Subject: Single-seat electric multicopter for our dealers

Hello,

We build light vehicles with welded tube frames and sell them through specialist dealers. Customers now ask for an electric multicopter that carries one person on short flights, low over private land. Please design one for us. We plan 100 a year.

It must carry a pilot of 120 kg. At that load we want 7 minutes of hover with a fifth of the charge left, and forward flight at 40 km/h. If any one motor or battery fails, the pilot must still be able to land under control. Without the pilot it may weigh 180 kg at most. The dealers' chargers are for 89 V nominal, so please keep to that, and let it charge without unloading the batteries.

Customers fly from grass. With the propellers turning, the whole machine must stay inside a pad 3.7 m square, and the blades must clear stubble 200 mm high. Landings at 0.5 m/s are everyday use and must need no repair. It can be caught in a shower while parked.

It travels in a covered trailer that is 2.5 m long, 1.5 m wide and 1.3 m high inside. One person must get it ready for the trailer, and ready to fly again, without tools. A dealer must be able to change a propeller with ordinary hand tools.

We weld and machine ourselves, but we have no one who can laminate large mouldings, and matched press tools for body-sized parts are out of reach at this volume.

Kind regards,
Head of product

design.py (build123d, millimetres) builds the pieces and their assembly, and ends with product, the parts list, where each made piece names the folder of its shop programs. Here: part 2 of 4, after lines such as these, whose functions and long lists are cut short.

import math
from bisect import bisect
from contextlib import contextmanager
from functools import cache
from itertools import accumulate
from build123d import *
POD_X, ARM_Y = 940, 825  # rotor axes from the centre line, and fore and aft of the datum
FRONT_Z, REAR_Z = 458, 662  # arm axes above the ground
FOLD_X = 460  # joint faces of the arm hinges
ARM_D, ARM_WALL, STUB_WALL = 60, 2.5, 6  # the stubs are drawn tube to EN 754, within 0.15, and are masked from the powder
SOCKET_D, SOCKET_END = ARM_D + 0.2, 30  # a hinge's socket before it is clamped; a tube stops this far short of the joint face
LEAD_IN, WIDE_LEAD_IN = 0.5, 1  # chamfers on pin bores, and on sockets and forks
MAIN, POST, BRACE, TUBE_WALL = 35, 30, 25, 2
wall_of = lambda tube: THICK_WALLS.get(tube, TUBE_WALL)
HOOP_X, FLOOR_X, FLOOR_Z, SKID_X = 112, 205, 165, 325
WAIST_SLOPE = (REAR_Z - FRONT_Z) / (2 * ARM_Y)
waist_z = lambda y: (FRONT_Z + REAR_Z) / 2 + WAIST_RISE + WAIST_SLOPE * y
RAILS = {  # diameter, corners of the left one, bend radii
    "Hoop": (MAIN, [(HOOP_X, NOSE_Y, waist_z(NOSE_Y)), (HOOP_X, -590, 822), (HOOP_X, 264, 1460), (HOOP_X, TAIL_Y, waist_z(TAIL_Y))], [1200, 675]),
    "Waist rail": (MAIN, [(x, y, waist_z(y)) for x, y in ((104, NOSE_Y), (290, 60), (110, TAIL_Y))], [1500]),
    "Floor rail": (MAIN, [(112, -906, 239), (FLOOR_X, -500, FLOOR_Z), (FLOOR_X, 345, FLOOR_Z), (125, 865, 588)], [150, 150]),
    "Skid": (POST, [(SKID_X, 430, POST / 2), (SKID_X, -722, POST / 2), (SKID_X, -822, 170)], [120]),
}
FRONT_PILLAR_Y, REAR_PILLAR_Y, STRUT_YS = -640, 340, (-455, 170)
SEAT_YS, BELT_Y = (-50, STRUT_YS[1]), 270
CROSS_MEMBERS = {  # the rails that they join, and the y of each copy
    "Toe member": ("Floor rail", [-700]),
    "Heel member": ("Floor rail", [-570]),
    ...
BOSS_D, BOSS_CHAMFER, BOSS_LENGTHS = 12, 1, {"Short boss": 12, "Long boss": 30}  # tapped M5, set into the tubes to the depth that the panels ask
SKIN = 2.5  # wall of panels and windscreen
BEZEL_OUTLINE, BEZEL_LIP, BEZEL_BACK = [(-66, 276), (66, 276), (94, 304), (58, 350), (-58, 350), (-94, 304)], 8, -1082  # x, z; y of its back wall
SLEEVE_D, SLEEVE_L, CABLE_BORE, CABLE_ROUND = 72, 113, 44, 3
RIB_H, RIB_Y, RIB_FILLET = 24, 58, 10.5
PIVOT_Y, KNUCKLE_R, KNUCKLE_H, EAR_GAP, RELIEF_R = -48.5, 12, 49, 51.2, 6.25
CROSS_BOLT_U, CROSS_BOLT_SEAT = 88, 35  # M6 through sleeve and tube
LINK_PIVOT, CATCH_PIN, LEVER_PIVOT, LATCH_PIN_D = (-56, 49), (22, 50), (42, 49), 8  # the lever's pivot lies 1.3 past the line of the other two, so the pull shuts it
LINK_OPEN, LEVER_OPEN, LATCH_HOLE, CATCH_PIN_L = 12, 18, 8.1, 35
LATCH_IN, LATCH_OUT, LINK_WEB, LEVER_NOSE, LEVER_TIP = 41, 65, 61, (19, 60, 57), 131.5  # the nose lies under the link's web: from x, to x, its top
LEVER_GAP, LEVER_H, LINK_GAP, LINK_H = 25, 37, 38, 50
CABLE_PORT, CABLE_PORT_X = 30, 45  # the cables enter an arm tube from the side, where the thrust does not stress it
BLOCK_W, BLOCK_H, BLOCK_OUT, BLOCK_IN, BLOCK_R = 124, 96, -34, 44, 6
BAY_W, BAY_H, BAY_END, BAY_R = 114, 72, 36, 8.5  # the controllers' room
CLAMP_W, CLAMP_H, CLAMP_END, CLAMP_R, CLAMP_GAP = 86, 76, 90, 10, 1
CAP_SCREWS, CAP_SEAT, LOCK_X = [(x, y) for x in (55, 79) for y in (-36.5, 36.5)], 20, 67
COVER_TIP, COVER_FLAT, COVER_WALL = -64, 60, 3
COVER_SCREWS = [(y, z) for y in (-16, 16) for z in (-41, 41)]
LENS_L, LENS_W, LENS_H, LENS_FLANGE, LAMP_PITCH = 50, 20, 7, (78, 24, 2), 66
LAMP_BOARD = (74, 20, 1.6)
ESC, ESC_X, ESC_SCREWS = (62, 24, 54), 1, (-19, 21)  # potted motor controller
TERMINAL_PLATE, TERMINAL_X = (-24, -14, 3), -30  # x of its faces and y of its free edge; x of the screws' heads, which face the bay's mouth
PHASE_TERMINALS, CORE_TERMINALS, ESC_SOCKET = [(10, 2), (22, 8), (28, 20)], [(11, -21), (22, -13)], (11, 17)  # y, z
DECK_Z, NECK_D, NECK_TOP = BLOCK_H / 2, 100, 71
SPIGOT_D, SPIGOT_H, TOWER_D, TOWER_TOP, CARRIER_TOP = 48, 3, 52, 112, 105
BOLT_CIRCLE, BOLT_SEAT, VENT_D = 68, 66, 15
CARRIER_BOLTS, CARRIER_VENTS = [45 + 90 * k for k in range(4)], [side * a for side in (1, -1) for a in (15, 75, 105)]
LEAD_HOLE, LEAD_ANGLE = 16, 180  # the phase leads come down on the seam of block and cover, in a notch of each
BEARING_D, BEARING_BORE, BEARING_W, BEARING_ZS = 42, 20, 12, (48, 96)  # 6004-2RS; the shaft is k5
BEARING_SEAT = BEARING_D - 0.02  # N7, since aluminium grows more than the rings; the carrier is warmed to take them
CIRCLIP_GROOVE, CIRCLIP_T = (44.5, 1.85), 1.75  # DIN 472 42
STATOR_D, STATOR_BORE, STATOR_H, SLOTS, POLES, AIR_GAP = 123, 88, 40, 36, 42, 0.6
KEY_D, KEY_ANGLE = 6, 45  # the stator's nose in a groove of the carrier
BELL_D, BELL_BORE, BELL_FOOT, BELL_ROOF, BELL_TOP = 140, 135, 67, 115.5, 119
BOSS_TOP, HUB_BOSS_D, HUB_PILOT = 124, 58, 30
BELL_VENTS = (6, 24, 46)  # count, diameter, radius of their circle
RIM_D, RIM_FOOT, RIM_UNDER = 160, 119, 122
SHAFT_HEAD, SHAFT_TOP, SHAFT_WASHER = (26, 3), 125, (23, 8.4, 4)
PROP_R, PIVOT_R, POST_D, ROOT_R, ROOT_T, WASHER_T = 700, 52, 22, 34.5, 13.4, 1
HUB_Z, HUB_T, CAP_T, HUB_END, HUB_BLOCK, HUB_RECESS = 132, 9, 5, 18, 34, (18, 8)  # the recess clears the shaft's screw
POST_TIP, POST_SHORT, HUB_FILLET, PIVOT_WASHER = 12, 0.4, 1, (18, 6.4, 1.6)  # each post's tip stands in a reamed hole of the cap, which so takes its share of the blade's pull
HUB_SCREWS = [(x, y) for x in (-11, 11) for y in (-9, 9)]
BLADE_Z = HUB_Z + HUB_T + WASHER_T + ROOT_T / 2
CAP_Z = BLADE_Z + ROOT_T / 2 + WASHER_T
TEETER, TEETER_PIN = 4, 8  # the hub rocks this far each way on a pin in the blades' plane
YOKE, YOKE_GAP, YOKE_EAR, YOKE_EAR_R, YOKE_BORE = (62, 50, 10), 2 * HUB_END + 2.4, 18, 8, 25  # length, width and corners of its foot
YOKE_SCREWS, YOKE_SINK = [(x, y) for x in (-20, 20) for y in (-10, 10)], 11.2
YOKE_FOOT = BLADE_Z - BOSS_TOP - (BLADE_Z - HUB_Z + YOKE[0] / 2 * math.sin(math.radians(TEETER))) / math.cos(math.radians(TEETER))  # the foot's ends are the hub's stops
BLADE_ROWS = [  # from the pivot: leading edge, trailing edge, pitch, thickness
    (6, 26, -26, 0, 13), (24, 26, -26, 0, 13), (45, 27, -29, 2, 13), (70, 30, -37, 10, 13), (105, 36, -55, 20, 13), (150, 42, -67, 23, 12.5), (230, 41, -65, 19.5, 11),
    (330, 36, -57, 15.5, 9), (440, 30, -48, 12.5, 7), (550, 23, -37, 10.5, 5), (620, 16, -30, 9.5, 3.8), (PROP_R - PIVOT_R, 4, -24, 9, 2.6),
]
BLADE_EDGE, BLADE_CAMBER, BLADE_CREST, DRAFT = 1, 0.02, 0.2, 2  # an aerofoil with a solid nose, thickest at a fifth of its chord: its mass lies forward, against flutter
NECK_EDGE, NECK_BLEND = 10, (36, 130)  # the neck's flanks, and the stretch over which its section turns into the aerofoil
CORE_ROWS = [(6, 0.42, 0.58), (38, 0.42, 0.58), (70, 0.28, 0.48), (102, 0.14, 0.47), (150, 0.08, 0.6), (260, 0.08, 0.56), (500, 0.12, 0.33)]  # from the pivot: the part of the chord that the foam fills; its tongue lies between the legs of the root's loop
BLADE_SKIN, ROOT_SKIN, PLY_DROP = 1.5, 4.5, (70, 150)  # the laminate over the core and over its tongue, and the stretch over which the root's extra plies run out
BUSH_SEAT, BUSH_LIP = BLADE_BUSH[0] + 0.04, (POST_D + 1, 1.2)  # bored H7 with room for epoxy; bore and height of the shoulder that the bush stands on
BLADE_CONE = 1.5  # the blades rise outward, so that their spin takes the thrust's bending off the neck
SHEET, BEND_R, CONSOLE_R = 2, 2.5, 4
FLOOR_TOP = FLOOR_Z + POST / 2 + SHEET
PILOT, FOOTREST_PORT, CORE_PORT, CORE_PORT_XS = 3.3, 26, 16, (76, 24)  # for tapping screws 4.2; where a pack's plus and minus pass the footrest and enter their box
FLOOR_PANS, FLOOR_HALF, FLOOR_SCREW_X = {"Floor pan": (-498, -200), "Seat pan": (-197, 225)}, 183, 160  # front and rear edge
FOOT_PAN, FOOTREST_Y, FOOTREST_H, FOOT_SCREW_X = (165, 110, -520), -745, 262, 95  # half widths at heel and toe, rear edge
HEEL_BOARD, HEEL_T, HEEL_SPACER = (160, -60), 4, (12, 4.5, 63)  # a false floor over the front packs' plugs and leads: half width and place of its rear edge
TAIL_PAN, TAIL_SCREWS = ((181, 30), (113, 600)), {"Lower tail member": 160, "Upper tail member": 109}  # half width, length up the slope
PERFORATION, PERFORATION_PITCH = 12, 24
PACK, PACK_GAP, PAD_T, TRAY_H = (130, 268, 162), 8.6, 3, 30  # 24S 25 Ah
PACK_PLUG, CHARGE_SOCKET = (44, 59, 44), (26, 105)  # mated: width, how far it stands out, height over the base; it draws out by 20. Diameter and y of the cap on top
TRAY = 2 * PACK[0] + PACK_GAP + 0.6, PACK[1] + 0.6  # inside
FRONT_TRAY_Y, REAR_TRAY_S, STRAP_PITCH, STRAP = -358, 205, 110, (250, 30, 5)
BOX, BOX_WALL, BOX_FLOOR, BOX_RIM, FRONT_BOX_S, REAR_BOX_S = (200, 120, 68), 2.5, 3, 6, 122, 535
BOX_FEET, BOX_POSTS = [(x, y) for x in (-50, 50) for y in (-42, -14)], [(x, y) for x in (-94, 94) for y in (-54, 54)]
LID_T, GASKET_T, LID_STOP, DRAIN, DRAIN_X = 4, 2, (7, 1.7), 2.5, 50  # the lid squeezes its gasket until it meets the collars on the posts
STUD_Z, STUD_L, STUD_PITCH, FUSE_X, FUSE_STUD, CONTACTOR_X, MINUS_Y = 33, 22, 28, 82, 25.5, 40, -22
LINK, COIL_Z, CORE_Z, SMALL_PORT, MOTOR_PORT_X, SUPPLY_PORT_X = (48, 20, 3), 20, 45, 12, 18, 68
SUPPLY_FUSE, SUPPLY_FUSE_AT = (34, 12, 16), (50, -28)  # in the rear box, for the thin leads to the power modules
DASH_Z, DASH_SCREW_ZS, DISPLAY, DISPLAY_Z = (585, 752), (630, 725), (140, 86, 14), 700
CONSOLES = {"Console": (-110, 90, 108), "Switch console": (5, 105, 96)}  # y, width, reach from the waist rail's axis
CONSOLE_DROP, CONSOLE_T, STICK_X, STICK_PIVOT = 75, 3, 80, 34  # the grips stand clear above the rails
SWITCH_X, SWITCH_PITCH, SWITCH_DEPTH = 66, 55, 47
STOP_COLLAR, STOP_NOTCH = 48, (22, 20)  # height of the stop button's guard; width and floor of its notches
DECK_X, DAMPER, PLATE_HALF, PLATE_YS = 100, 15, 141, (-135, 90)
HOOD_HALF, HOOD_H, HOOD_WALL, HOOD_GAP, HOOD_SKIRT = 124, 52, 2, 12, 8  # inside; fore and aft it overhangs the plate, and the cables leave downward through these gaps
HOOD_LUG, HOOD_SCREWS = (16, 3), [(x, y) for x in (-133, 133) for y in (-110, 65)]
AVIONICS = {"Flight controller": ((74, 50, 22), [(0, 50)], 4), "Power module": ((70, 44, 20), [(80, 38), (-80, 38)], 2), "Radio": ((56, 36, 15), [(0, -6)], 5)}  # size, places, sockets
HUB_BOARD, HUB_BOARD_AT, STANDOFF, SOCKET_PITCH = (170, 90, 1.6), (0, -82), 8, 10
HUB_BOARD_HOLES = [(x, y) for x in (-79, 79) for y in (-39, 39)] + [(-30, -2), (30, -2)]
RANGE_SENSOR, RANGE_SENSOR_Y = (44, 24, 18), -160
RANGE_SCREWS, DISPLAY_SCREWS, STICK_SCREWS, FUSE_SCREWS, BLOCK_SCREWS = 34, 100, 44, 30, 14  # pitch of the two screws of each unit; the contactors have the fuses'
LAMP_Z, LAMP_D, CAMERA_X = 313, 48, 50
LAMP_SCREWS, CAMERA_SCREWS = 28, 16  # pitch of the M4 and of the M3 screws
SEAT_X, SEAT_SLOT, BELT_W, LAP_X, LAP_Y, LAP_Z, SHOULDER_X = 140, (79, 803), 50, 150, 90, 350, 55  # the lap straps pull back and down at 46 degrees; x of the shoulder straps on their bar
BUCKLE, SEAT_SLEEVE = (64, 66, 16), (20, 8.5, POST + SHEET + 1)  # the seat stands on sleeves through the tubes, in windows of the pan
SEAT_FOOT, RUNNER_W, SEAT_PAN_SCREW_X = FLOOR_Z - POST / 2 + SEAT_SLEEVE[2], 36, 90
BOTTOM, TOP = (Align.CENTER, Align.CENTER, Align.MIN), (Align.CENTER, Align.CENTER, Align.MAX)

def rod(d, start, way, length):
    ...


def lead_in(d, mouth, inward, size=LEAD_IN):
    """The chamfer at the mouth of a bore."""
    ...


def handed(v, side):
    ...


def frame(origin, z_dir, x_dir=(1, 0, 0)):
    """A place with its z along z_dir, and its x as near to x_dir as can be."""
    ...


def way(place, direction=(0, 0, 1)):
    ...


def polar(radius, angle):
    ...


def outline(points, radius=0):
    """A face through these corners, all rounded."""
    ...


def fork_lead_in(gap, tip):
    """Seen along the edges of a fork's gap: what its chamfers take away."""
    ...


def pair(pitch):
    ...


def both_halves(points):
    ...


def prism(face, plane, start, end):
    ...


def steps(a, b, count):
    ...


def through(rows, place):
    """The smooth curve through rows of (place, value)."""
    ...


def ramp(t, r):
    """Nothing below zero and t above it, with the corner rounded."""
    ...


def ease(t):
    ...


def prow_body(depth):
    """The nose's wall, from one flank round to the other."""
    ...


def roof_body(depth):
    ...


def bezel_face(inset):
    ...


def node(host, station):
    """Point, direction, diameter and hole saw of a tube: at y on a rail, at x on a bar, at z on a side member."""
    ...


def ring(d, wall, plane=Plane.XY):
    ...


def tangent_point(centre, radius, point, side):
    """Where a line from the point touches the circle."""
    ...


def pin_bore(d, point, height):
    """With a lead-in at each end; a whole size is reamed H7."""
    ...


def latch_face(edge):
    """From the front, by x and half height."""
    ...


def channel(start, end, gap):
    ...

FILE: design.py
def lever_side():
    """The lever seen along its pivot. Shut, its web lies on the rib and its nose presses on the catch pin."""
    (start, end, top), (cx, cy), pin = LEVER_NOSE, CATCH_PIN, LATCH_PIN_D / 2
    nose = [(cx + pin + 1, LATCH_IN), (cx + pin, cy - 3), (cx + pin, cy), (cx, cy + pin), (start, cy + pin), (start, top), (end, top)]
    with BuildSketch(mode=Mode.PRIVATE) as side:
        add(outline([*nose, (end + LATCH_OUT - top, LATCH_OUT), (LEVER_TIP - 16, LATCH_OUT), (LEVER_TIP, LATCH_OUT - 6), (LEVER_TIP, LATCH_IN)]))
        fillet(side.vertices().sort_by_distance((end, top))[0], RELIEF_R)
        with Locations(CATCH_PIN):
            Circle(pin, mode=Mode.SUBTRACT)
    return side.sketch


def lever_face():
    return latch_face([(LEVER_NOSE[0], LEVER_H / 2), (SLEEVE_L + 3, LEVER_H / 2), (LEVER_TIP, 11)])


def lever_channel():
    return channel(0, SLEEVE_L + 4, LEVER_GAP)


def make_latch_lever():
    with BuildPart() as lever:
        extrude(lever_side(), amount=LEVER_H / 2, both=True)
        extrude(Plane.XZ * lever_face(), amount=-LATCH_OUT - 1, mode=Mode.INTERSECT)
        extrude(Plane.XZ * lever_channel(), amount=-RIB_Y, mode=Mode.SUBTRACT)
        add(pin_bore(LATCH_HOLE, LEVER_PIVOT, LEVER_H), mode=Mode.SUBTRACT)
        add(rod(10, (LEVER_TIP, CATCH_PIN[1], 0), (-1, 0, 0), 20), mode=Mode.SUBTRACT)  # M10x1
    return lever.part


def make_arm_tube():
    """Roll-wrapped carbon tube, bought cut and drilled."""
    length = POD_X - FOLD_X - BLOCK_IN - SOCKET_END
    with BuildPart() as tube:
        extrude(ring(ARM_D, ARM_WALL, Plane.YZ), amount=length)
        with Locations((CROSS_BOLT_U - SOCKET_END, 0), (length - (LOCK_X - BLOCK_IN), 0)):
            Hole(3.1)
    return tube.part


# ======== Pod
def clamp_section(up):
    """The half of the arm's clamp on that side of the gap."""
    with BuildSketch(mode=Mode.PRIVATE) as section:
        RectangleRounded(CLAMP_W, CLAMP_H, CLAMP_R)
        Circle(ARM_D / 2, mode=Mode.SUBTRACT)
        with Locations((0, up * (CLAMP_GAP / 2 - CLAMP_H / 2))):
            Rectangle(2 * CLAMP_W, CLAMP_H, mode=Mode.SUBTRACT)
    return section.sketch


def make_pod_block():
    with BuildPart() as block:
        with BuildSketch(Plane.YZ.offset(BLOCK_OUT)):
            RectangleRounded(BLOCK_W, BLOCK_H, BLOCK_R)
        extrude(amount=BLOCK_IN - BLOCK_OUT)
        extrude(Plane.YZ.offset(BLOCK_IN) * clamp_section(-1), amount=CLAMP_END - BLOCK_IN)
        with BuildSketch(Plane.YZ.offset(BLOCK_OUT)):
            RectangleRounded(BAY_W, BAY_H, BAY_R)
        extrude(amount=BAY_END - BLOCK_OUT, mode=Mode.SUBTRACT)
        add(rod(CABLE_BORE, (0, 0, 0), (1, 0, 0), BLOCK_IN), mode=Mode.SUBTRACT)
        for up in (1, -1):
            with Locations(Location((0, 0, up * DECK_Z), (90 - 90 * up, 0, 0))):
                Hole(SPIGOT_D / 2, SPIGOT_H + 1)
                with Locations(*[polar(BOLT_CIRCLE / 2, a) for a in CARRIER_BOLTS]):
                    Hole(3, 20)
                with Locations(polar(BOLT_CIRCLE / 2, LEAD_ANGLE)):
                    Hole(LEAD_HOLE / 2, 20)
            add(lead_in(SPIGOT_D, (0, 0, up * DECK_Z), (0, 0, -up)), mode=Mode.SUBTRACT)
        add([rod(5, (x, y, 0), (0, 0, -1), 14.5) for x, y in CAP_SCREWS], mode=Mode.SUBTRACT)
        add([rod(4, (BLOCK_OUT, y, z), (1, 0, 0), 9) for y, z in COVER_SCREWS], mode=Mode.SUBTRACT)
        add([rod(4.5, (x, -BLOCK_W, 0), (0, 1, 0), 2 * BLOCK_W) for x in ESC_SCREWS], mode=Mode.SUBTRACT)
    return block.part


def make_clamp_cap():
    with BuildPart() as cap:
        extrude(Plane.YZ.offset(BLOCK_IN + 0.5) * clamp_section(1), amount=CLAMP_END - BLOCK_IN - 0.5)
        with Locations(*[(x, y, CLAMP_H / 2) for x, y in CAP_SCREWS]):
            CounterBoreHole(2.75, 4.75, CLAMP_H / 2 - CAP_SEAT)
        with Locations((LOCK_X, 0, 0)):
            Hole(3)
    return cap.part


def lamp_place(side):
    """The middle of a slanted face of the pod's cover, with x upright."""
    a, b = Vector(BLOCK_OUT, side * BLOCK_W / 2), Vector(COVER_TIP, side * COVER_FLAT / 2)
    return Location(Plane((a + b) / 2, (0, 0, 1), Vector(0, 0, side).cross(a - b)))


def make_pod_cover():
    plan = outline([(BLOCK_OUT, -BLOCK_W / 2), (BLOCK_OUT, BLOCK_W / 2), (COVER_TIP, COVER_FLAT / 2), (COVER_TIP, -COVER_FLAT / 2)])
    with BuildPart() as cover:
        extrude(plan, amount=DECK_Z - 0.5, both=True)
        fillet([e for e in cover.edges() if e.center().X < BLOCK_OUT - 1], BLOCK_R - 1)
        room = outline([(BLOCK_OUT, -BLOCK_W / 2 + 12), (BLOCK_OUT, BLOCK_W / 2 - 12), (COVER_TIP + COVER_WALL, COVER_FLAT / 2 - 9), (COVER_TIP + COVER_WALL, 9 - COVER_FLAT / 2)])
        extrude(room, amount=BAY_H / 2 - 1, both=True, mode=Mode.SUBTRACT)
        with Locations(polar(BOLT_CIRCLE / 2, LEAD_ANGLE)):
            Hole(LEAD_HOLE / 2)
        for y, z in COVER_SCREWS:
            add([rod(4.5, (COVER_TIP, y, z), (1, 0, 0), 40), rod(8, (COVER_TIP, y, z), (1, 0, 0), BLOCK_OUT - COVER_TIP - 22)], mode=Mode.SUBTRACT)
        for side in (1, -1):
            with Locations(lamp_place(side)):
                Box(LAMP_BOARD[0] + 0.6, LAMP_BOARD[1] + 0.6, 2 * LAMP_BOARD[2], mode=Mode.SUBTRACT)
                Box(LAMP_PITCH - 14, LAMP_BOARD[1] - 6, 26, mode=Mode.SUBTRACT)  # for the lamp's plug
                with Locations(*pair(LAMP_PITCH)):
                    Hole(1.15, 12)
    return cover.part


def lens_dome(inset):
    with BuildPart(mode=Mode.PRIVATE) as dome:
        with BuildSketch():
            RectangleRounded(LENS_L - 2 * inset, LENS_W - 2 * inset, 8 - inset)
        extrude(amount=LENS_H - inset, taper=5)
        fillet(dome.edges().group_by(Axis.Z)[-1], 3.5 - inset)
    return dome.part


def make_lamp_lens():
    with BuildPart() as lens:
        with BuildSketch():
            RectangleRounded(*LENS_FLANGE[:2], 8)
        extrude(amount=LENS_FLANGE[2])
        add(lens_dome(0))
        add(lens_dome(LENS_FLANGE[2]), mode=Mode.SUBTRACT)
        with Locations(*pair(LAMP_PITCH)):
            Hole(1.6)
    return lens.part


def board(size, holes):
    with BuildPart() as bare:
        Box(*size, align=BOTTOM)
        with Locations(*holes):
            Hole(1.6)
    return bare.part


def make_lamp_board():
    return board(LAMP_BOARD, pair(LAMP_PITCH))


def make_motor_controller():
    """Its base lies on the block's side wall, which cools it. The phase leads' lugs lie on the terminal plate; the two cores come through it from behind."""
    front, back, edge = TERMINAL_PLATE
    with BuildPart() as unit:
        with Locations((ESC_X, BAY_W / 2, 0)):
            Box(*ESC, align=(Align.CENTER, Align.MAX, Align.CENTER))
        fillet(unit.edges().filter_by(Axis.Y), 4)
        with Locations((front, edge, 0)):
            Box(back - front, BAY_W / 2 - ESC[1] - edge, ESC[2], align=(Align.MIN, Align.MIN, Align.CENTER))
        add([rod(9, (TERMINAL_X, y, z), (1, 0, 0), front - TERMINAL_X) for y, z in PHASE_TERMINALS + CORE_TERMINALS])
        add([rod(10, (back, BAY_W / 2 - ESC[1] - 4, z), (1, 0, 0), 26) for z in (2, 21)])  # capacitors
        add([rod(4, (x, BAY_W / 2, 0), (0, -1, 0), 8) for x in ESC_SCREWS], mode=Mode.SUBTRACT)
    return unit.part


# ======== Motor
def turned(profile):
    """A piece turned from (diameter, z) corners."""
    with BuildPart(mode=Mode.PRIVATE) as piece:
        revolve(Plane.XZ * outline([(d / 2, z) for d, z in profile]), Axis.Z)
    return piece.part


def carrier_profile():
    foot, groove = DECK_Z - SPIGOT_H, BEARING_ZS[1] + BEARING_W
    outside = [(SPIGOT_D - 1.05, foot), (SPIGOT_D - 0.05, foot + 0.5), (SPIGOT_D - 0.05, DECK_Z), (NECK_D, DECK_Z), (NECK_D, BELL_FOOT - 3), (STATOR_BORE + 5, BELL_FOOT + 0.5), (STATOR_BORE + 5, NECK_TOP),
               (STATOR_BORE - 0.05, NECK_TOP), (STATOR_BORE - 0.05, CARRIER_TOP - 1), (STATOR_BORE - 2.05, CARRIER_TOP), (TOWER_D, CARRIER_TOP), (TOWER_D, TOWER_TOP)]
    inside = [(BEARING_SEAT + 1, TOWER_TOP), (BEARING_SEAT, TOWER_TOP - 0.5), (BEARING_SEAT, groove + CIRCLIP_GROOVE[1]), (CIRCLIP_GROOVE[0], groove + CIRCLIP_GROOVE[1]), (CIRCLIP_GROOVE[0], groove), (BEARING_SEAT, groove),
              (BEARING_SEAT, BEARING_ZS[0]), (BEARING_D - 5, BEARING_ZS[0]), (BEARING_D - 5, foot)]
    return outside, inside


def make_stator_carrier():
    outside, inside = carrier_profile()
    with BuildPart() as carrier:
        add(turned(outside + inside))
        with Locations(*[(*polar(BOLT_CIRCLE / 2, a), CARRIER_TOP) for a in CARRIER_BOLTS]):
            CounterBoreHole(3.3, 5.5, CARRIER_TOP - BOLT_SEAT)
        with Locations(*[polar(BOLT_CIRCLE / 2, a) for a in CARRIER_VENTS]):
            Hole(VENT_D / 2)  # they lighten it
        with Locations(polar(BOLT_CIRCLE / 2, LEAD_ANGLE)):
            Hole(LEAD_HOLE / 2)
        add(rod(KEY_D + 0.2, (*polar(STATOR_BORE / 2 + 1, KEY_ANGLE), CARRIER_TOP - 15), (0, 0, 1), 16), mode=Mode.SUBTRACT)
    return carrier.part


def make_stator():
    """Laminations with their coils, and the lug that carries the three leads."""
    with BuildPart() as stator:
        with BuildSketch(Plane.XY.offset(NECK_TOP)):
            Circle(STATOR_D / 2)
            Circle(STATOR_BORE / 2, mode=Mode.SUBTRACT)
            with PolarLocations(STATOR_D / 2, SLOTS):
                Rectangle(5, 2.5, mode=Mode.SUBTRACT)
        extrude(amount=STATOR_H)
        with BuildSketch(Plane.XY.offset(NECK_TOP - 3)):
            with PolarLocations((STATOR_D + STATOR_BORE) / 4 + 1, SLOTS, 180 / SLOTS):
                Rectangle(10, 7)
        extrude(amount=STATOR_H + 6)
        add(rod(KEY_D, (*polar(STATOR_BORE / 2 + 1, KEY_ANGLE), CARRIER_TOP - 14), (0, 0, 1), NECK_TOP + STATOR_H - CARRIER_TOP + 14))
        with Locations(Location((*polar(STATOR_BORE / 2 + 1, LEAD_ANGLE), NECK_TOP + STATOR_H), (0, 0, LEAD_ANGLE))):
            Box(17, 12, 4, align=(Align.MAX, Align.CENTER, Align.MAX))
    return stator.part


def make_magnet_ring():
    inner = STATOR_D / 2 + AIR_GAP
    with BuildPart() as magnets:
        with BuildSketch(Plane.XY.offset(NECK_TOP - 1)):
            Circle(BELL_BORE / 2 - 0.03)
            Circle(inner, mode=Mode.SUBTRACT)
            with PolarLocations(inner, POLES):
                Rectangle(5, 1.5, mode=Mode.SUBTRACT)
        extrude(amount=STATOR_H + 2)
    return magnets.part

def bell_profile():
    seat, ledge = BEARING_ZS[1] + BEARING_W, NECK_TOP + STATOR_H + 1
    outside = [(BELL_D - 1, BELL_FOOT), (BELL_D, BELL_FOOT + 0.5), (BELL_D, BELL_TOP - 2), (BELL_D - 4, BELL_TOP), (HUB_BOSS_D + 6, BELL_TOP), (HUB_BOSS_D + 6, RIM_UNDER), (HUB_BOSS_D - 0.1, RIM_UNDER), (HUB_BOSS_D - 0.1, BOSS_TOP),
               (HUB_PILOT - 0.05, BOSS_TOP), (HUB_PILOT - 0.05, BOSS_TOP + 1.5), (HUB_PILOT - 1.05, BOSS_TOP + 2), (BEARING_BORE, BOSS_TOP + 2)]
    inside = [(BEARING_BORE, seat), (26, seat), (26, TOWER_TOP + 1), (HUB_BOSS_D - 2, TOWER_TOP + 1), (HUB_BOSS_D - 2, BELL_ROOF), (BELL_BORE - 3, BELL_ROOF), (BELL_BORE - 3, ledge), (BELL_BORE, ledge), (BELL_BORE, BELL_FOOT + 0.5), (BELL_BORE + 1, BELL_FOOT)]
    return outside, inside


def make_bell():
    outside, inside = bell_profile()
    with BuildPart() as bell:
        add(turned(outside + inside))
        with PolarLocations(BELL_VENTS[2], BELL_VENTS[0]):
            Hole(BELL_VENTS[1] / 2)
        with Locations(*YOKE_SCREWS):
            Hole(2.5)
    return bell.part


def rim_profile():
    return [(HUB_BOSS_D, RIM_UNDER), (RIM_D - 6, RIM_UNDER), (RIM_D - 6, RIM_FOOT), (RIM_D, RIM_FOOT), (RIM_D, BOSS_TOP - 1), (RIM_D - 2, BOSS_TOP), (HUB_BOSS_D, BOSS_TOP)]


def make_rain_cap():
    """It is bonded on the bell, under the yoke; the cooling air leaves under its lip."""
    return turned(rim_profile())


def shaft_profile():
    foot = BEARING_ZS[0] - SHAFT_HEAD[1]
    return [(SHAFT_HEAD[0], foot), (SHAFT_HEAD[0], BEARING_ZS[0]), (BEARING_BORE, BEARING_ZS[0]), (BEARING_BORE, SHAFT_TOP - 1), (BEARING_BORE - 2, SHAFT_TOP)]


def make_shaft():
    with BuildPart() as shaft:
        add(turned([(0, BEARING_ZS[0] - SHAFT_HEAD[1]), *shaft_profile(), (0, SHAFT_TOP)]))
        add(rod(8, (0, 0, SHAFT_TOP), (0, 0, -1), 20), mode=Mode.SUBTRACT)
    return shaft.part


SPACERS = {"Inner spacer": (25, BEARING_BORE + 0.2), "Outer spacer": (BEARING_D - 0.2, 38)}
SPACER_L = BEARING_ZS[1] - BEARING_ZS[0] - BEARING_W


def bush(outer, inner, length):
    with BuildPart() as piece:
        Cylinder(outer / 2, length, align=BOTTOM)
        Hole(inner / 2)
    return piece.part


def make_inner_spacer():
    return bush(*SPACERS["Inner spacer"], SPACER_L)


def make_outer_spacer():
    return bush(*SPACERS["Outer spacer"], SPACER_L)


# ======== Propeller
def make_hub_yoke():
    with BuildPart() as yoke:
        with BuildSketch():
            with Locations((0, -(YOKE[1] + YOKE_GAP) / 4), (0, (YOKE[1] + YOKE_GAP) / 4)):
                Rectangle(YOKE_EAR, (YOKE[1] - YOKE_GAP) / 2)
        extrude(amount=BLADE_Z - BOSS_TOP + YOKE_EAR / 2)
        fillet(yoke.edges().filter_by(Axis.Y).group_by(Axis.Z)[-1], YOKE_EAR_R)
        with BuildSketch():
            RectangleRounded(*YOKE)
        extrude(amount=YOKE_FOOT)
        Hole(YOKE_BORE / 2)
        Hole(HUB_PILOT / 2, 2.5)
        with Locations(*[(x, y, YOKE_FOOT) for x, y in YOKE_SCREWS]):
            CounterSinkHole(2.75, YOKE_SINK / 2, counter_sink_angle=90)
        add([Plane.XZ * cut for cut in pin_bore(TEETER_PIN, (0, BLADE_Z - BOSS_TOP), YOKE[1])], mode=Mode.SUBTRACT)
        add(prism(fork_lead_in(YOKE_GAP, BLADE_Z - BOSS_TOP + YOKE_EAR / 2), Plane.YZ, -YOKE_EAR, YOKE_EAR), mode=Mode.SUBTRACT)
    return yoke.part


def hub_plan():
    with BuildSketch(mode=Mode.PRIVATE) as plan:
        SlotCenterToCenter(2 * PIVOT_R, 2 * HUB_END)
    return plan.sketch


def post_profile():
    """Shoulder and tip stay under the cap's two faces, so that the pivot screws set the blades' friction."""
    d, tip, shoulder, top = POST_D - 0.04, POST_TIP - 0.04, CAP_Z - HUB_Z - POST_SHORT, CAP_Z - HUB_Z + CAP_T - POST_SHORT
    return [(d, HUB_T), (d, shoulder - LEAD_IN), (d - 2 * LEAD_IN, shoulder), (tip, shoulder), (tip, top - LEAD_IN), (tip - 2 * LEAD_IN, top)]


def make_prop_hub():
    post = post_profile()
    with BuildPart() as hub:
        Box(4 * PIVOT_R, 4 * HUB_END, HUB_T, align=BOTTOM)
        with BuildSketch():
            RectangleRounded(HUB_BLOCK, 2 * HUB_END, 6)
        extrude(amount=CAP_Z - HUB_Z)
        with Locations(*pair(2 * PIVOT_R)):
            add(turned([(0, HUB_T), *post, (0, post[-1][1])]))
        fillet([e for wire in hub.faces().filter_by(Axis.Z).sort_by(Axis.Z)[1].inner_wires() for e in wire.edges()], HUB_FILLET)
        extrude(hub_plan(), amount=post[-1][1], mode=Mode.INTERSECT)
        with Locations(*pair(2 * PIVOT_R)):
            Hole(3)
        Hole(HUB_RECESS[0] / 2, HUB_RECESS[1])
        with Locations(*[(x, y, CAP_Z - HUB_Z) for x, y in HUB_SCREWS]):
            Hole(2.5, 10)
        add([Plane.XZ * cut for cut in pin_bore(TEETER_PIN + 2, (0, BLADE_Z - HUB_Z), 2 * HUB_END)], mode=Mode.SUBTRACT)  # for flanged bushes 8 x 10
    return hub.part


def hub_cap_flat():
    return blank(hub_plan(), {5.5: HUB_SCREWS})


def make_hub_cap():
    with BuildPart() as cap:
        extrude(hub_cap_flat(), amount=CAP_T)
        with Locations(*pair(2 * PIVOT_R)):
            Hole(POST_TIP / 2)  # H7
    return cap.part


def blade_line(s, f):
    """y, the height of the camber line and half the thickness, at s from the pivot and the fraction f of the chord."""
    lead, trail, pitch, thick = (through([(row[0], row[k]) for row in BLADE_ROWS], s) for k in range(1, 5))
    y, foil = lead + (trail - lead) * f, ease((s - NECK_BLEND[0]) / (NECK_BLEND[1] - NECK_BLEND[0]))
    aerofoil = BLADE_EDGE + (thick - BLADE_EDGE) * math.sqrt(f / BLADE_CREST) * ((1 - f) / (1 - BLADE_CREST)) ** 2
    neck = thick - (thick - NECK_EDGE) * (2 * f - 1) ** 4
    camber = BLADE_CAMBER * (lead - trail) * 4 * f * (1 - f) * foil
    rise = ramp(s - ROOT_R, 4) * math.tan(math.radians(BLADE_CONE))
    return y, rise + y * math.tan(math.radians(pitch)) + camber, (neck + (aerofoil - neck) * foil) / 2


BLADE_STATIONS = [BLADE_ROWS[0][0], 12, *steps(BLADE_ROWS[0][0], 150, 9)[1:-1], *steps(150, 590, 8), 615, 635, BLADE_ROWS[-1][0]]
CHORD_STEPS = [0, 0.025, 0.07, 0.15, 0.28, 0.45, 0.65, 0.85, 1]


def blade_chord(s, core=False):
    """Along the camber line of the blade or of its core: y, z and half the thickness."""
    start, end = (through([(row[0], row[k]) for row in CORE_ROWS], s) for k in (1, 2)) if core else (0, 1)
    skin = ROOT_SKIN + (BLADE_SKIN - ROOT_SKIN) * ease((s - PLY_DROP[0]) / (PLY_DROP[1] - PLY_DROP[0])) if core else 0
    return [(y, z, half - skin) for y, z, half in (blade_line(s, start + (end - start) * f) for f in CHORD_STEPS)]


def blade_stations(core=False):
    return steps(CORE_ROWS[0][0], CORE_ROWS[-1][0], 22) if core else BLADE_STATIONS


def blade_section(s, core):
    line = blade_chord(s, core)
    upper, lower = ([Vector(s, y, z + up * half) for y, z, half in line] for up in (1, -1))
    nose, tail = (Edge.make_three_point_arc(upper[k], Vector(s, line[k][0] + out * 0.6 * line[k][2], line[k][1]), lower[k]) for k, out in ((0, 1), (-1, -1)))
    run = [f**0.75 for f in CHORD_STEPS]
    return Wire([Edge.make_spline(upper, parameters=run), tail, Edge.make_spline(lower, parameters=run), nose])


def blade_loft(core=False):
    return Solid.make_loft([blade_section(s, core) for s in blade_stations(core)])


@cache
def blade_body():
    """The outside of the blade that turns counterclockwise seen from above."""
    face = 2 * ROOT_R - ROOT_T * math.tan(math.radians(DRAFT))
    with BuildPart(mode=Mode.PRIVATE) as body:
        add(Rot(0, 0, 180) * turned([(0, -ROOT_T / 2), (face, -ROOT_T / 2), (2 * ROOT_R, 0), (face, ROOT_T / 2), (0, ROOT_T / 2)]))
        add(blade_loft())
        Hole(BUSH_LIP[0] / 2)
    return body.part


@cache
def make_blade_ccw():
    """Carbon fibre and epoxy prepreg, hot-pressed over the foam core in one cure.

    Half of the plies are cloth at 45 degrees. The others are tape along the span, which runs in unbroken loops round the eye.
    A glass ply lines the bush's seat and keeps the metal off the carbon. The two blades of a hub are matched by their moment, and proof spun.
    """
    with BuildPart() as blade:
        add(blade_body())
        add(blade_loft(True), mode=Mode.SUBTRACT)
        with Locations((0, 0, ROOT_T / 2)):
            CounterSinkHole(BUSH_SEAT / 2, BUSH_SEAT / 2 + LEAD_IN, ROOT_T - BUSH_LIP[1], 90)
    return blade.part


@cache
def make_blade_core_ccw():
    with BuildPart() as core:
        add(blade_loft(True))
        Hole(BUSH_SEAT / 2)
    return core.part


def make_blade_core_cw():
    return mirror(make_blade_core_ccw(), Plane.XZ)


def make_blade_cw():
    return mirror(make_blade_ccw(), Plane.XZ)


# ======== Floor, trays and consoles
def slope_place(a, b):
    """On the tops of the cross members at a and b of the floor rails: y runs from the first to the second."""
    a, b = (Vector(0, *tuple(node("Floor rail", y)[0])[1:]) for y in (a, b))
    along = (b - a).normalized()
    return Location(Plane(a, (math.copysign(1, along.Y), 0, 0), Vector(math.copysign(1, along.Y), 0, 0).cross(along))) * Pos(0, 0, POST / 2)


def up_slope(place, member):
    return (place.inverse() * Location(node("Floor rail", CROSS_MEMBERS[member][1][0])[0])).position.Y


@cache
def tail_place():
    """Its origin lies over the bend of the floor rails."""
    place = slope_place(CROSS_MEMBERS["Lower tail member"][1][0], CROSS_MEMBERS["Upper tail member"][1][0])
    return place * Pos(0, (place.inverse() * Pos(RAILS["Floor rail"][1][2])).position.Y, 0)


@cache
def foot_place():
    return slope_place(CROSS_MEMBERS["Heel member"][1][0], CROSS_MEMBERS["Toe member"][1][0])


@cache
def footrest():
    """The foot pan's rear edge, the corner of its bend, and the angle at which the footrest leans on the front arm tube."""
    local = lambda y, z: (foot_place().inverse() * Pos(0, y, z)).position
    corner, tube = local(FOOTREST_Y, FLOOR_Z + 55).Y, local(-ARM_Y, FRONT_Z)
    touch = tangent_point((tube.Y, tube.Z), ARM_D / 2, (corner, 0), -1)
    return local(FOOT_PAN[2], FLOOR_Z + 20).Y, corner, math.degrees(math.atan2(touch[1], touch[0] - corner))


def footrest_place():
    """The footrest's far side, y upward from the corner."""
    _, corner, angle = footrest()
    return foot_place() * Pos(0, corner, 0) * Rot(angle, 0, 0) * Rot(0, 180, 0)


def box_places():
    return [footrest_place() * Pos(0, FRONT_BOX_S, 0), tail_place() * Pos(0, REAR_BOX_S, SHEET)]


def tray_places():
    return [Pos(0, FRONT_TRAY_Y, FLOOR_TOP) * Rot(0, 0, 180), tail_place() * Pos(0, REAR_TRAY_S, SHEET)]


def dash_place():
    return Location(Plane((0, FRONT_PILLAR_Y + POST / 2, 0), (-1, 0, 0), (0, 1, 0)))


def console_wall(name):
    """From the rail's axis to where the shelf's bend starts; the wall's ends touch the bent rail."""
    return MAIN / 2 + CONSOLES[name][1] ** 2 / 8 / RAILS["Waist rail"][2][0] + CONSOLE_T + CONSOLE_R


def console_place(side, name="Console"):
    point, along, *_ = node("Waist rail", CONSOLES[name][0])
    up = Vector(0, -WAIST_SLOPE, 1).normalized()
    out = handed(along.cross(up), side)
    return Location(Plane(handed(point, side), out.cross(up), up)) * Pos(0, -console_wall(name), -CONSOLE_DROP)


def switch_places():
    """The stop button's, in front, and the key's."""
    return [console_place(1, "Switch console") * Pos(x, console_wall("Switch console") - SWITCH_X, CONSOLE_T) for x, _ in pair(SWITCH_PITCH)[::-1]]


def deck_place():
    ys = [CROSS_MEMBERS[name][1][0] for name in ("Front deck member", "Rear deck member")]
    return Location(Plane((0, sum(ys) / 2, waist_z(sum(ys) / 2)), (1, 0, 0), (0, -WAIST_SLOPE, 1))) * Pos(0, 0, POST / 2 + 4)


def deck_points():
    half = (CROSS_MEMBERS["Rear deck member"][1][0] - CROSS_MEMBERS["Front deck member"][1][0]) / 2 * math.hypot(1, WAIST_SLOPE)
    return [(x, y) for y in (-half, half) for x in (-DECK_X, DECK_X)]


@cache
def sheet_screws():
    """Sheet, member, the member's copy, and the place of each tapping screw that holds a sheet to the cage."""
    both = (1, -1)
    floors = [(pan, [("Floor member", k, Pos(s * FLOOR_SCREW_X, y, FLOOR_TOP)) for k, y in enumerate(CROSS_MEMBERS["Floor member"][1]) if front < y < rear for s in both]) for pan, (front, rear) in FLOOR_PANS.items()]
    seat = [("Seat member", k, Pos(s * SEAT_PAN_SCREW_X, y, FLOOR_TOP)) for k, y in enumerate(SEAT_YS) for s in both]
    foot = [(m, 0, foot_place() * Pos(s * FOOT_SCREW_X, up_slope(foot_place(), m), SHEET)) for m in ("Heel member", "Toe member") for s in both]
    tail = [(m, 0, tail_place() * Pos(s * x, up_slope(tail_place(), m), SHEET)) for m, x in TAIL_SCREWS.items() for s in both]
    dash = [("Front pillar", 0, dash_place() * Pos(-s * node("Front pillar", z)[0].X, z, SHEET)) for z in DASH_SCREW_ZS for s in both]
    return [(sheet, *screw) for sheet, screws in (*floors, ("Seat pan", seat), ("Foot pan", foot), ("Tail pan", tail), ("Dash", dash)) for screw in screws]


def equipment_holes(name):
    """A member's holes for sheets, seat and dampers."""
    holes = [(place.position + way(place), -way(place), PILOT, 12) for _, member, copy, place in sheet_screws() if (member, copy) == (name, 0) and (name in CROSS_MEMBERS or place.position.X > 0)]
    if name == "Seat member":
        holes += [(Vector(x, SEAT_YS[0], FLOOR_TOP), Vector(0, 0, -1), SEAT_SLEEVE[0], 40) for x in (SEAT_X, -SEAT_X)]
    if "deck" in name:
        holes += [((deck_place() * Pos(x, y)).position, -way(deck_place()), BOSS_D, 19) for x, y in deck_points() if (y > 0) == ("Rear" in name)]
    return holes


def screw_points(sheet, place):
    return [tuple((place.inverse() * screw).position)[:2] for name, _, _, screw in sheet_screws() if name == sheet]


def blank(face, holes):
    """A flat blank; holes by their diameter."""
    with BuildSketch(mode=Mode.PRIVATE) as flat:
        add(face)
        for d, points in holes.items():
            with Locations(*points):
                Circle(d / 2, mode=Mode.SUBTRACT)
    return flat.sketch


def plate(flat, thickness=SHEET):
    with BuildPart() as piece:
        extrude(flat, amount=thickness)
    return piece.part


def runner_plan(width):
    with BuildSketch(mode=Mode.PRIVATE) as plan:
        with Locations(*[(x, sum(SEAT_YS) / 2) for x, _ in pair(2 * SEAT_X)]):
            SlotCenterToCenter(SEAT_YS[1] - SEAT_YS[0], width, rotation=90)
    return plan.sketch


def floor_flat(pan):
    face, screws = outline(both_halves([(FLOOR_HALF, y) for y in FLOOR_PANS[pan]]), 10), {4.5: screw_points(pan, Pos())}
    if pan == "Floor pan":
        return blank(face, screws | {8.7: [(0, FRONT_TRAY_Y + s * STRAP_PITCH / 2) for s in (1, -1)]})
    return blank(face - runner_plan(RUNNER_W + 10), screws | {3.4: [(x, RANGE_SENSOR_Y) for x, _ in pair(RANGE_SCREWS)], 8: [(0, RANGE_SENSOR_Y)]})


def make_floor_pan():
    return plate(floor_flat("Floor pan"))


def make_seat_pan():
    return plate(floor_flat("Seat pan"))


def tail_flat():
    (low_w, low), (top_w, top) = TAIL_PAN
    holes = {4.5: screw_points("Tail pan", tail_place()) + [(x, REAR_BOX_S + y) for x, y in BOX_FEET], 8.7: [(0, REAR_TRAY_S + s * STRAP_PITCH / 2) for s in (1, -1)]}
    solid = [up_slope(tail_place(), f"{m} tail member") for m in ("Lower", "Middle", "Upper")]
    rows = [(k, s) for k in range(1, 24) if min(abs((s := low + k * PERFORATION_PITCH) - band) for band in solid) > 14 and s < REAR_BOX_S - BOX[1] / 2]
    grid = [((i + k % 2 / 2) * PERFORATION_PITCH, s) for k, s in rows for i in range(-8, 8)]
    holes[PERFORATION] = [(x, s) for x, s in grid if 30 < abs(x) < low_w + (top_w - low_w) * (s - low) / (top - low) - 11]
    return blank(outline(both_halves(TAIL_PAN), 10), holes)


def make_tail_pan():
    return plate(tail_flat())


def bend_zone(width, radius, thickness, angle):
    """A bend that starts on the x axis and turns up from +y."""
    with BuildPart(mode=Mode.PRIVATE) as zone:
        with BuildSketch(Plane.XZ):
            Rectangle(width, thickness, align=(Align.CENTER, Align.MIN))
        revolve(axis=Axis((0, 0, radius + thickness), (1, 0, 0)), revolution_arc=angle)
    return zone.part


def flange(flat, width, radius, thickness, angle):
    """The bend, and the flat that follows it."""
    after = Pos(0, 0, radius + thickness) * Rot(angle, 0, 0) * Pos(0, 0, -radius - thickness)
    return [bend_zone(width, radius, thickness, angle), after * Solid.extrude(flat.face(), (0, 0, thickness))]


def strip(width, length):
    with BuildSketch(mode=Mode.PRIVATE) as flat:
        Rectangle(width, length, align=(Align.CENTER, Align.MIN))
        fillet(flat.vertices().group_by(Axis.Y)[-1], 6)
    return flat.sketch


def foot_flats():
    """The floor part, where its bend starts, and the footrest."""
    rear, corner, angle = footrest()
    back = (BEND_R + SHEET) * math.tan(math.radians(angle) / 2)
    heel, toe, _ = FOOT_PAN
    floor = blank(outline(both_halves([(heel, rear), (toe, corner - 25), (toe, corner - back)])), {4.5: screw_points("Foot pan", foot_place())})
    return floor, corner - back, blank(strip(2 * toe, FOOTREST_H - back), {4.5: [(x, FRONT_BOX_S + y - back) for x, y in BOX_FEET], CORE_PORT: [(s * x, FOOTREST_PORT - back) for s in (1, -1) for x in CORE_PORT_XS]})


def make_foot_pan():
    floor, start, rest = foot_flats()
    with BuildPart() as pan:
        extrude(floor, amount=SHEET)
        add([Pos(0, start) * solid for solid in flange(rest, 2 * FOOT_PAN[1], BEND_R, SHEET, footrest()[2])])
    return pan.part


def heel_flat():
    """It reaches from the packs to the footrest."""
    _, corner, angle = footrest()
    toe = corner + (SHEET + HEEL_SPACER[2]) / math.tan(math.radians(angle)) - 2 * SHEET
    return blank(outline(both_halves([HEEL_BOARD, (FOOT_PAN[1], corner - 25), (FOOT_PAN[1], toe)]), 6), {4.5: screw_points("Foot pan", foot_place())})


def make_heel_board():
    return plate(heel_flat(), HEEL_T)


def tray_flats():
    """The tray's floor, and for each wall: its heading, where its bend starts, its width and its flat."""
    walls = [(90 * k, TRAY[1 - k % 2] / 2 - BEND_R, TRAY[k % 2] - 2 * BEND_R - 8) for k in range(4)]
    with BuildSketch(mode=Mode.PRIVATE) as floor:
        Rectangle(TRAY[0] - 2 * BEND_R, TRAY[1] - 2 * BEND_R)
        with Locations((-72, 0), (72, 0)):
            RectangleRounded(84, 190, 15, mode=Mode.SUBTRACT)
    return blank(floor.sketch, {6.6: [(0, s * STRAP_PITCH / 2) for s in (1, -1)]}), [(*wall, strip(wall[2], TRAY_H - BEND_R - SHEET)) for wall in walls]


def make_battery_tray():
    floor, walls = tray_flats()
    with BuildPart() as tray:
        extrude(floor, amount=SHEET)
        for heading, start, width, flat in walls:
            add([Rot(0, 0, heading) * Pos(0, start) * solid for solid in flange(flat, width, BEND_R, SHEET, 90)])
    return tray.part


def pad_flat():
    with BuildSketch(mode=Mode.PRIVATE) as pad:
        RectangleRounded(PACK[0] - 6, PACK[1] - 6, 6)
        RectangleRounded(84, 190, 15, mode=Mode.SUBTRACT)
    return pad.sketch


def make_battery_pad():
    return plate(pad_flat(), PAD_T)


def strap_flat():
    return blank(RectangleRounded(*STRAP[:2], 6, mode=Mode.PRIVATE), {6.6: [(0, 0)]})


def make_battery_clamp():
    return plate(strap_flat(), STRAP[2])


def console_flats(name):
    """The shelf, with y from the wall's bend, and the wall."""
    (_, width, reach), start = CONSOLES[name], console_wall(name)
    stick = {4.5: [(x, start - STICK_X) for x, _ in pair(STICK_SCREWS)], SMALL_PORT: [(0, start - STICK_X)]}
    switches = {22.3: [(x, start - SWITCH_X) for x, _ in pair(SWITCH_PITCH)]}
    return blank(Rot(0, 0, 180) * strip(width, reach - start), stick if name == "Console" else switches), strip(width, CONSOLE_DROP + 12 - CONSOLE_T - CONSOLE_R)


def make_console(name="Console"):
    shelf, wall = console_flats(name)
    with BuildPart() as console:
        extrude(shelf, amount=CONSOLE_T)
        add(flange(wall, CONSOLES[name][1], CONSOLE_R, CONSOLE_T, 90))
    return console.part


def make_switch_console():
    return make_console("Switch console")


def dash_flat():
    edge = [(node("Front pillar", z)[0].X + 9, z) for z in DASH_Z]
    holes = {4.5: screw_points("Dash", dash_place()) + [(x, DISPLAY_Z) for x, _ in pair(DISPLAY_SCREWS)], SMALL_PORT: [(0, DISPLAY_Z)]}
    return blank(outline(both_halves(edge), 10), holes)


def make_dash():
    return plate(dash_flat())


def unit_screws(name):
    (length, _, _), places, _ = AVIONICS[name]
    return [(x + dx, y) for x, y in places for dx, _ in pair(length - 12)]


def unit_sockets(name):
    count = AVIONICS[name][2]
    return [(SOCKET_PITCH * (k - (count - 1) / 2), 0) for k in range(count)]


def avionics_flat():
    holes = {5.5: deck_points(), 5.4: HOOD_SCREWS, 3.4: [p for name in AVIONICS for p in unit_screws(name)], 4.2: [(HUB_BOARD_AT[0] + x, HUB_BOARD_AT[1] + y) for x, y in HUB_BOARD_HOLES]}
    return blank(outline(both_halves([(PLATE_HALF, y) for y in PLATE_YS]), 12), holes)


def make_avionics_plate():
    return plate(avionics_flat())


def hood_plan(out):
    return outline(both_halves([(HOOD_HALF + out, PLATE_YS[0] - HOOD_GAP - out), (HOOD_HALF + out, PLATE_YS[1] + HOOD_GAP + out)]), 8 + out)


def make_avionics_hood():
    """Its sides stand on the plate; its ends hang below it and shed the rain."""
    with BuildPart() as hood:
        add(prism(hood_plan(HOOD_WALL), Plane.XY, -HOOD_SKIRT, HOOD_H + HOOD_WALL))
        fillet(hood.edges().group_by(Axis.Z)[-1], 3 + HOOD_WALL)
        with BuildSketch(Plane.XY.offset(SHEET)):
            with Locations(*HOOD_SCREWS):
                RectangleRounded(HOOD_LUG[0], HOOD_LUG[0] + 6, 3)
                Circle(2.3, mode=Mode.SUBTRACT)
        extrude(amount=HOOD_LUG[1])
        room = prism(hood_plan(0), Plane.XY, -HOOD_SKIRT, HOOD_H)
        add(room.fillet(3, room.edges().group_by(Axis.Z)[-1]), mode=Mode.SUBTRACT)
        with Locations((0, sum(PLATE_YS) / 2, SHEET)):
            Box(2 * PLATE_HALF, PLATE_YS[1] - PLATE_YS[0] + 1, 2 * HOOD_SKIRT, align=TOP, mode=Mode.SUBTRACT)
    return hood.part


def make_hub_board():
    return board(HUB_BOARD, HUB_BOARD_HOLES)


# ======== Power distribution
def box_units():
    """Name, place and the pitch of the two fixing screws of each unit in a box. Each pack has a fuse, a contactor and one stud of the minus block."""
    return [("Fuse", Pos(s * FUSE_X, 0, BOX_FLOOR) * Rot(0, 0, 90), FUSE_SCREWS) for s in (1, -1)] + [("Contactor", Pos(s * CONTACTOR_X, FUSE_STUD, BOX_FLOOR), FUSE_SCREWS) for s in (1, -1)] + [("Minus block", Pos(0, MINUS_Y, BOX_FLOOR), BLOCK_SCREWS)]


def link_places():
    return [Pos(s * (FUSE_X - STUD_PITCH / 2), FUSE_STUD, BOX_FLOOR + STUD_Z) for s in (1, -1)]


def box_ports():
    """What seals each hole in the end walls, its diameter, and its place with z outward."""
    ports = [("Core bush", CORE_PORT, x, -1, CORE_Z) for x in CORE_PORT_XS]
    ports += [("Motor grommet", CABLE_PORT, MOTOR_PORT_X, 1, CORE_Z), ("Cable bush", SMALL_PORT, CONTACTOR_X, 1, COIL_Z), ("Box plug", SMALL_PORT, SUPPLY_PORT_X, 1, CORE_Z)]
    return [(name, d, Pos(s * x, end * BOX[1] / 2, z) * Rot(-90 * end, 0, 0)) for name, d, x, end, z in ports for s in (1, -1)]


def rim_plan():
    with BuildSketch(mode=Mode.PRIVATE) as rim:
        RectangleRounded(*BOX[:2], 6)
        Rectangle(BOX[0] - 2 * BOX_RIM, BOX[1] - 2 * BOX_RIM, mode=Mode.SUBTRACT)
        with Locations(*BOX_POSTS):
            Circle(5.5)
    return rim.sketch


def make_power_box():
    with BuildPart() as box:
        with BuildSketch():
            RectangleRounded(*BOX[:2], 6)
        extrude(amount=BOX[2])
        with BuildSketch(Plane.XY.offset(BOX_FLOOR)):
            RectangleRounded(BOX[0] - 2 * BOX_WALL, BOX[1] - 2 * BOX_WALL, 3.5)
        extrude(amount=BOX[2], mode=Mode.SUBTRACT)
        extrude(Plane.XY.offset(BOX[2]) * rim_plan(), amount=-BOX_FLOOR)
        with Locations(*BOX_POSTS):
            Cylinder(5.5, BOX[2], align=BOTTOM)
            Cylinder(LID_STOP[0] / 2, BOX[2] + LID_STOP[1], align=BOTTOM)
        add([rod(PILOT, (x, y, BOX[2] + LID_STOP[1]), (0, 0, -1), 14) for x, y in BOX_POSTS], mode=Mode.SUBTRACT)
        with Locations(*BOX_FEET):
            Cylinder(6, 14, align=BOTTOM)
            Hole(PILOT / 2)
        for _, place, pitch in box_units():
            for x in (-pitch / 2, pitch / 2):
                add(Pos(0, 0, -BOX_FLOOR) * place * make_countersunk(4, 10).moved(Location((x, 0, 0), (180, 0, 0))), mode=Mode.SUBTRACT)
        add([rod(d, place.position, -way(place), BOX_WALL) for _, d, place in box_ports()], mode=Mode.SUBTRACT)
        drains = [(x, -BOX[1] / 2, z) for x in (-DRAIN_X, DRAIN_X) for z in (BOX_FLOOR + 1.5, BOX[2] - BOX_FLOOR - 1.5)]  # in the lower wall, whichever way the box leans
        add([rod(DRAIN, point, (0, 1, 0), BOX_WALL) for point in drains], mode=Mode.SUBTRACT)
    return box.part


def gasket_flat():
    return blank(rim_plan(), {LID_STOP[0] + 0.4: BOX_POSTS})


def make_lid_gasket():
    return plate(gasket_flat(), GASKET_T)


def lid_flat():
    return blank(RectangleRounded(*BOX[:2], 6, mode=Mode.PRIVATE), {4.6: BOX_POSTS})


def make_power_lid():
    return plate(lid_flat(), LID_T)


def link_flat():
    return blank(RectangleRounded(*LINK[:2], 5, mode=Mode.PRIVATE), {8.5: [(-STUD_PITCH / 2, 0), (STUD_PITCH / 2, 0)]})


def make_bus_link():
    return plate(link_flat(), LINK[2])

def make_lamp_bezel():
    """A lip that is glued on the nose, and a recess for lamp and camera."""
    with BuildPart() as bezel:
        add(prow_body(-2.3) & prism(bezel_face(0), Plane.XZ, 1060, 1250))
        add(prow_body(-0.08), mode=Mode.SUBTRACT)
        add(prow_body(-1.3) & prism(bezel_face(BEZEL_LIP + 0.6), Plane.XZ, -BEZEL_BACK - 3, 1250))
        add(prism(bezel_face(BEZEL_LIP + 2.6), Plane.XZ, -BEZEL_BACK, 1250), mode=Mode.SUBTRACT)
        add([rod(d, (x, BEZEL_BACK + 5, LAMP_Z), (0, -1, 0), 6) for d, x in [(8, 0), (5, CAMERA_X), *((4.5, x) for x, _ in pair(LAMP_SCREWS)), *((3.4, CAMERA_X + x) for x, _ in pair(CAMERA_SCREWS))]], mode=Mode.SUBTRACT)
    return bezel.part


# ======== Bought units
def tapped(points, d, depth):
    return [rod(d, (x, y, 0), (0, 0, 1), depth) for x, y in points]


def stud_unit(size, pitch, studs, corner):
    with BuildPart() as unit:
        with BuildSketch():
            RectangleRounded(*size, corner)
        extrude(amount=STUD_Z)
        with Locations((-studs / 2, 0, STUD_Z), (studs / 2, 0, STUD_Z)):
            Cylinder(4, STUD_L, align=BOTTOM)
        add(tapped(pair(pitch), 4, 9), mode=Mode.SUBTRACT)
    return unit.part


def make_fuse():
    """A bolt-down fuse in its holder."""
    with BuildPart() as fuse:
        add(stud_unit((80, 22), FUSE_SCREWS, 2 * FUSE_STUD, 4))
        with Locations((0, 0, STUD_Z)):
            Box(26, 18, 9, align=BOTTOM)
    return fuse.part


def make_supply_fuse():
    with BuildPart() as holder:
        Box(*SUPPLY_FUSE, align=BOTTOM)
        chamfer(holder.edges().filter_by(Axis.X).group_by(Axis.Z)[-1], 2)
    return holder.part


def make_contactor():
    return stud_unit((52, 44), FUSE_SCREWS, STUD_PITCH, 16)


def make_minus_block():
    return stud_unit((52, 22), BLOCK_SCREWS, STUD_PITCH, 5)


def make_battery_pack():
    """With a grip, a capped charging socket, and at +y its plug for power and data, which is drawn mated and as one with it"""
    with BuildPart() as pack:
        Box(*PACK, align=BOTTOM)
        fillet(pack.edges().filter_by(Axis.Z), 10)
        chamfer(pack.edges().group_by(Axis.Z)[-1], 3)
        with Locations((0, PACK[1] / 2, PACK_PLUG[2])):
            Box(PACK_PLUG[0], 2 * PACK_PLUG[1], 20)
            Box(PACK_PLUG[0] + 4, 28, 24)
        with Locations((0, CHARGE_SOCKET[1], PACK[2])):
            Cylinder(CHARGE_SOCKET[0] / 2, 8)
        with Locations((0, 0, PACK[2])):
            Box(84, 50, 40, mode=Mode.SUBTRACT)
            Box(84, 16, 8, align=TOP)
        with Locations(*[(s * PACK[0] / 2, 0, z) for s in (1, -1) for z in (60, 85, 110, 135)]):
            Box(3, PACK[1] - 60, 10, mode=Mode.SUBTRACT)
    return pack.part


def cased(size, screws, d=3):
    with BuildPart() as unit:
        with BuildSketch():
            RectangleRounded(*size[:2], 4)
        extrude(amount=size[2])
        chamfer(unit.edges().group_by(Axis.Z)[-1], 1.5)
        add(tapped(screws, d, 7), mode=Mode.SUBTRACT)
    return unit.part


def make_avionics(name):
    """A cased unit with a row of keyed, latching sockets on top."""
    size = AVIONICS[name][0]
    with BuildPart() as unit:
        add(cased(size, pair(size[0] - 12)))
        with Locations(*[(x, y, size[2]) for x, y in unit_sockets(name)]):
            Box(6, 14, 8, mode=Mode.SUBTRACT)
    return unit.part


def make_display():
    with BuildPart() as display:
        add(cased(DISPLAY, pair(DISPLAY_SCREWS), 4))
        with Locations((0, 0, DISPLAY[2])):
            Box(DISPLAY[0] - 16, DISPLAY[1] - 14, 2, mode=Mode.SUBTRACT)
    return display.part


def make_range_sensor():
    with BuildPart() as sensor:
        add(cased(RANGE_SENSOR, pair(RANGE_SCREWS)))
        with Locations((-9, 0, RANGE_SENSOR[2]), (9, 0, RANGE_SENSOR[2])):
            Hole(6.5, 2)
    return sensor.part


def make_headlamp():
    with BuildPart() as lamp:
        add(turned([(0, 0), (LAMP_D - 6, 0), (LAMP_D, 12), (LAMP_D, 34), (LAMP_D - 7, 34), (LAMP_D - 9, 28), (0, 28)]))
        add(Pos(0, 0, 20) * Solid.make_sphere(17, angle1=20))
        add(tapped(pair(LAMP_SCREWS), 4, 7), mode=Mode.SUBTRACT)
    return lamp.part


def make_camera():
    with BuildPart() as camera:
        add(cased((24, 20, 12), pair(CAMERA_SCREWS)))
        add(rod(13, (0, 0, 12), (0, 0, 1), 9))
    return camera.part


def make_satellite_antenna():
    return turned([(0, -14), (6, -14), (6, 0), (18, 0), (18, 3), (9, 5), (9, 24), (42, 28), (42, 33), (30, 37), (0, 38)])


def make_radio_antenna():
    """On an adhesive foot, hanging from the roof's skirt."""
    with BuildPart() as antenna:
        Cylinder(8, 3, align=BOTTOM)
        with Locations((0, 0, 10)):
            Sphere(8)
        add(rod(14, (0, 0, 10), (1, 0, 0.75), 58))
    return antenna.part


def radio_antenna_place(side):
    near = Vector(160, REAR_PILLAR_Y - 45, 1130)
    _, point, _ = roof_body(SKIN).shell().distance_to_with_closest_points(near)
    return frame(handed(point + (near - point).normalized() * 0.1, side), handed(near - point, side), (0, 0, -1))


def make_stick_base():
    with BuildPart() as base:
        add(cased((56, 56, STICK_PIVOT + 4), pair(STICK_SCREWS), 4))
        with Locations((0, 0, STICK_PIVOT)):
            Sphere(14.05, mode=Mode.SUBTRACT)
        add(tapped([(0, 0)], 16, 8), mode=Mode.SUBTRACT)  # the socket
    return base.part


def make_control_stick():
    with BuildPart() as stick:
        Sphere(14)
        add(turned([(0, 0), (10, 0), (10, 30), (38, 33), (38, 37), (27, 42), (31, 75), (27, 98), (33, 108), (24, 118), (0, 120)]))
    return stick.part


def make_height_lever():
    with BuildPart() as lever:
        Sphere(14)
        add(rod(10, (0, 0, 0), (0, 0, 1), 80))
        with BuildSketch(Plane.XZ):
            with Locations((0, 85)):
                SlotOverall(44, 30, rotation=90)
        extrude(amount=30, both=True)
        fillet(lever.edges().group_by(Axis.Y)[0] + lever.edges().group_by(Axis.Y)[-1], 6)
    return lever.part


def switch_body(front):
    """A switch for a panel hole of 22.3, with its contact blocks."""
    with BuildPart() as body:
        add(turned([(0, -13), (22, -13), (22, 0), (29.5, 0), (29.5, 10), (27, 11), *front]))
        with Locations((0, 0, -13)):
            Box(14, 16, SWITCH_DEPTH - 13, align=TOP)
    return body.part


def make_stop_body():
    """With a collar that stands over the button, against a stray hand or elbow; two notches let the fingers release it."""
    top, (notch, floor) = STOP_COLLAR, STOP_NOTCH
    with BuildPart() as body:
        add(switch_body([(18.2, 11), (18.2, 5), (0, 5)]))
        add(turned([(24, 0), (46, 0), (52, 8), (52, top), (48, top), (48, 9), (44, 3), (24, 3)]))
        with BuildSketch(Plane.XZ):
            with Locations((0, top)):
                SlotOverall(2 * (top - floor), notch, rotation=90)
        extrude(amount=30, both=True, mode=Mode.SUBTRACT)
    return body.part


def make_stop_head():
    with BuildPart() as head:
        add(turned([(0, 10), (18, 10), (18, 20), (40, 20), (40, 39), (0, 39)]))
        fillet(head.edges().group_by(Axis.Z)[-1], 9)
    return head.part


def make_key_switch():
    return switch_body([(16.2, 11), (16.2, 5), (0, 5)])


def make_key():
    """The barrel with its key."""
    with BuildPart() as key:
        add(rod(16, (0, 0, 5.1), (0, 0, 1), 9.9))
        with BuildSketch(Plane.YZ):
            with Locations((0, 27)):
                RectangleRounded(20, 26, 8)
        extrude(amount=1.2, both=True)
    return key.part


def make_switch_nut():
    return bush(29, 22, 6)


def make_damper():
    return turned([(0, -10), (5, -10), (5, 0), (DAMPER, 0), (DAMPER - 2, DAMPER / 2), (DAMPER, DAMPER), (5, DAMPER), (5, DAMPER - 7), (0, DAMPER - 7)])


def make_skid_plug():
    """It is squeezed into the tube's bore."""
    grip = POST - 2 * wall_of("Skid") + 0.6
    return turned([(0, 4), (POST - 8, 4), (POST, 1), (POST, 0), (grip, 0), (grip, -9), (grip - 2, -11), (grip - 6, -11), (grip - 6, -1), (0, -1)])
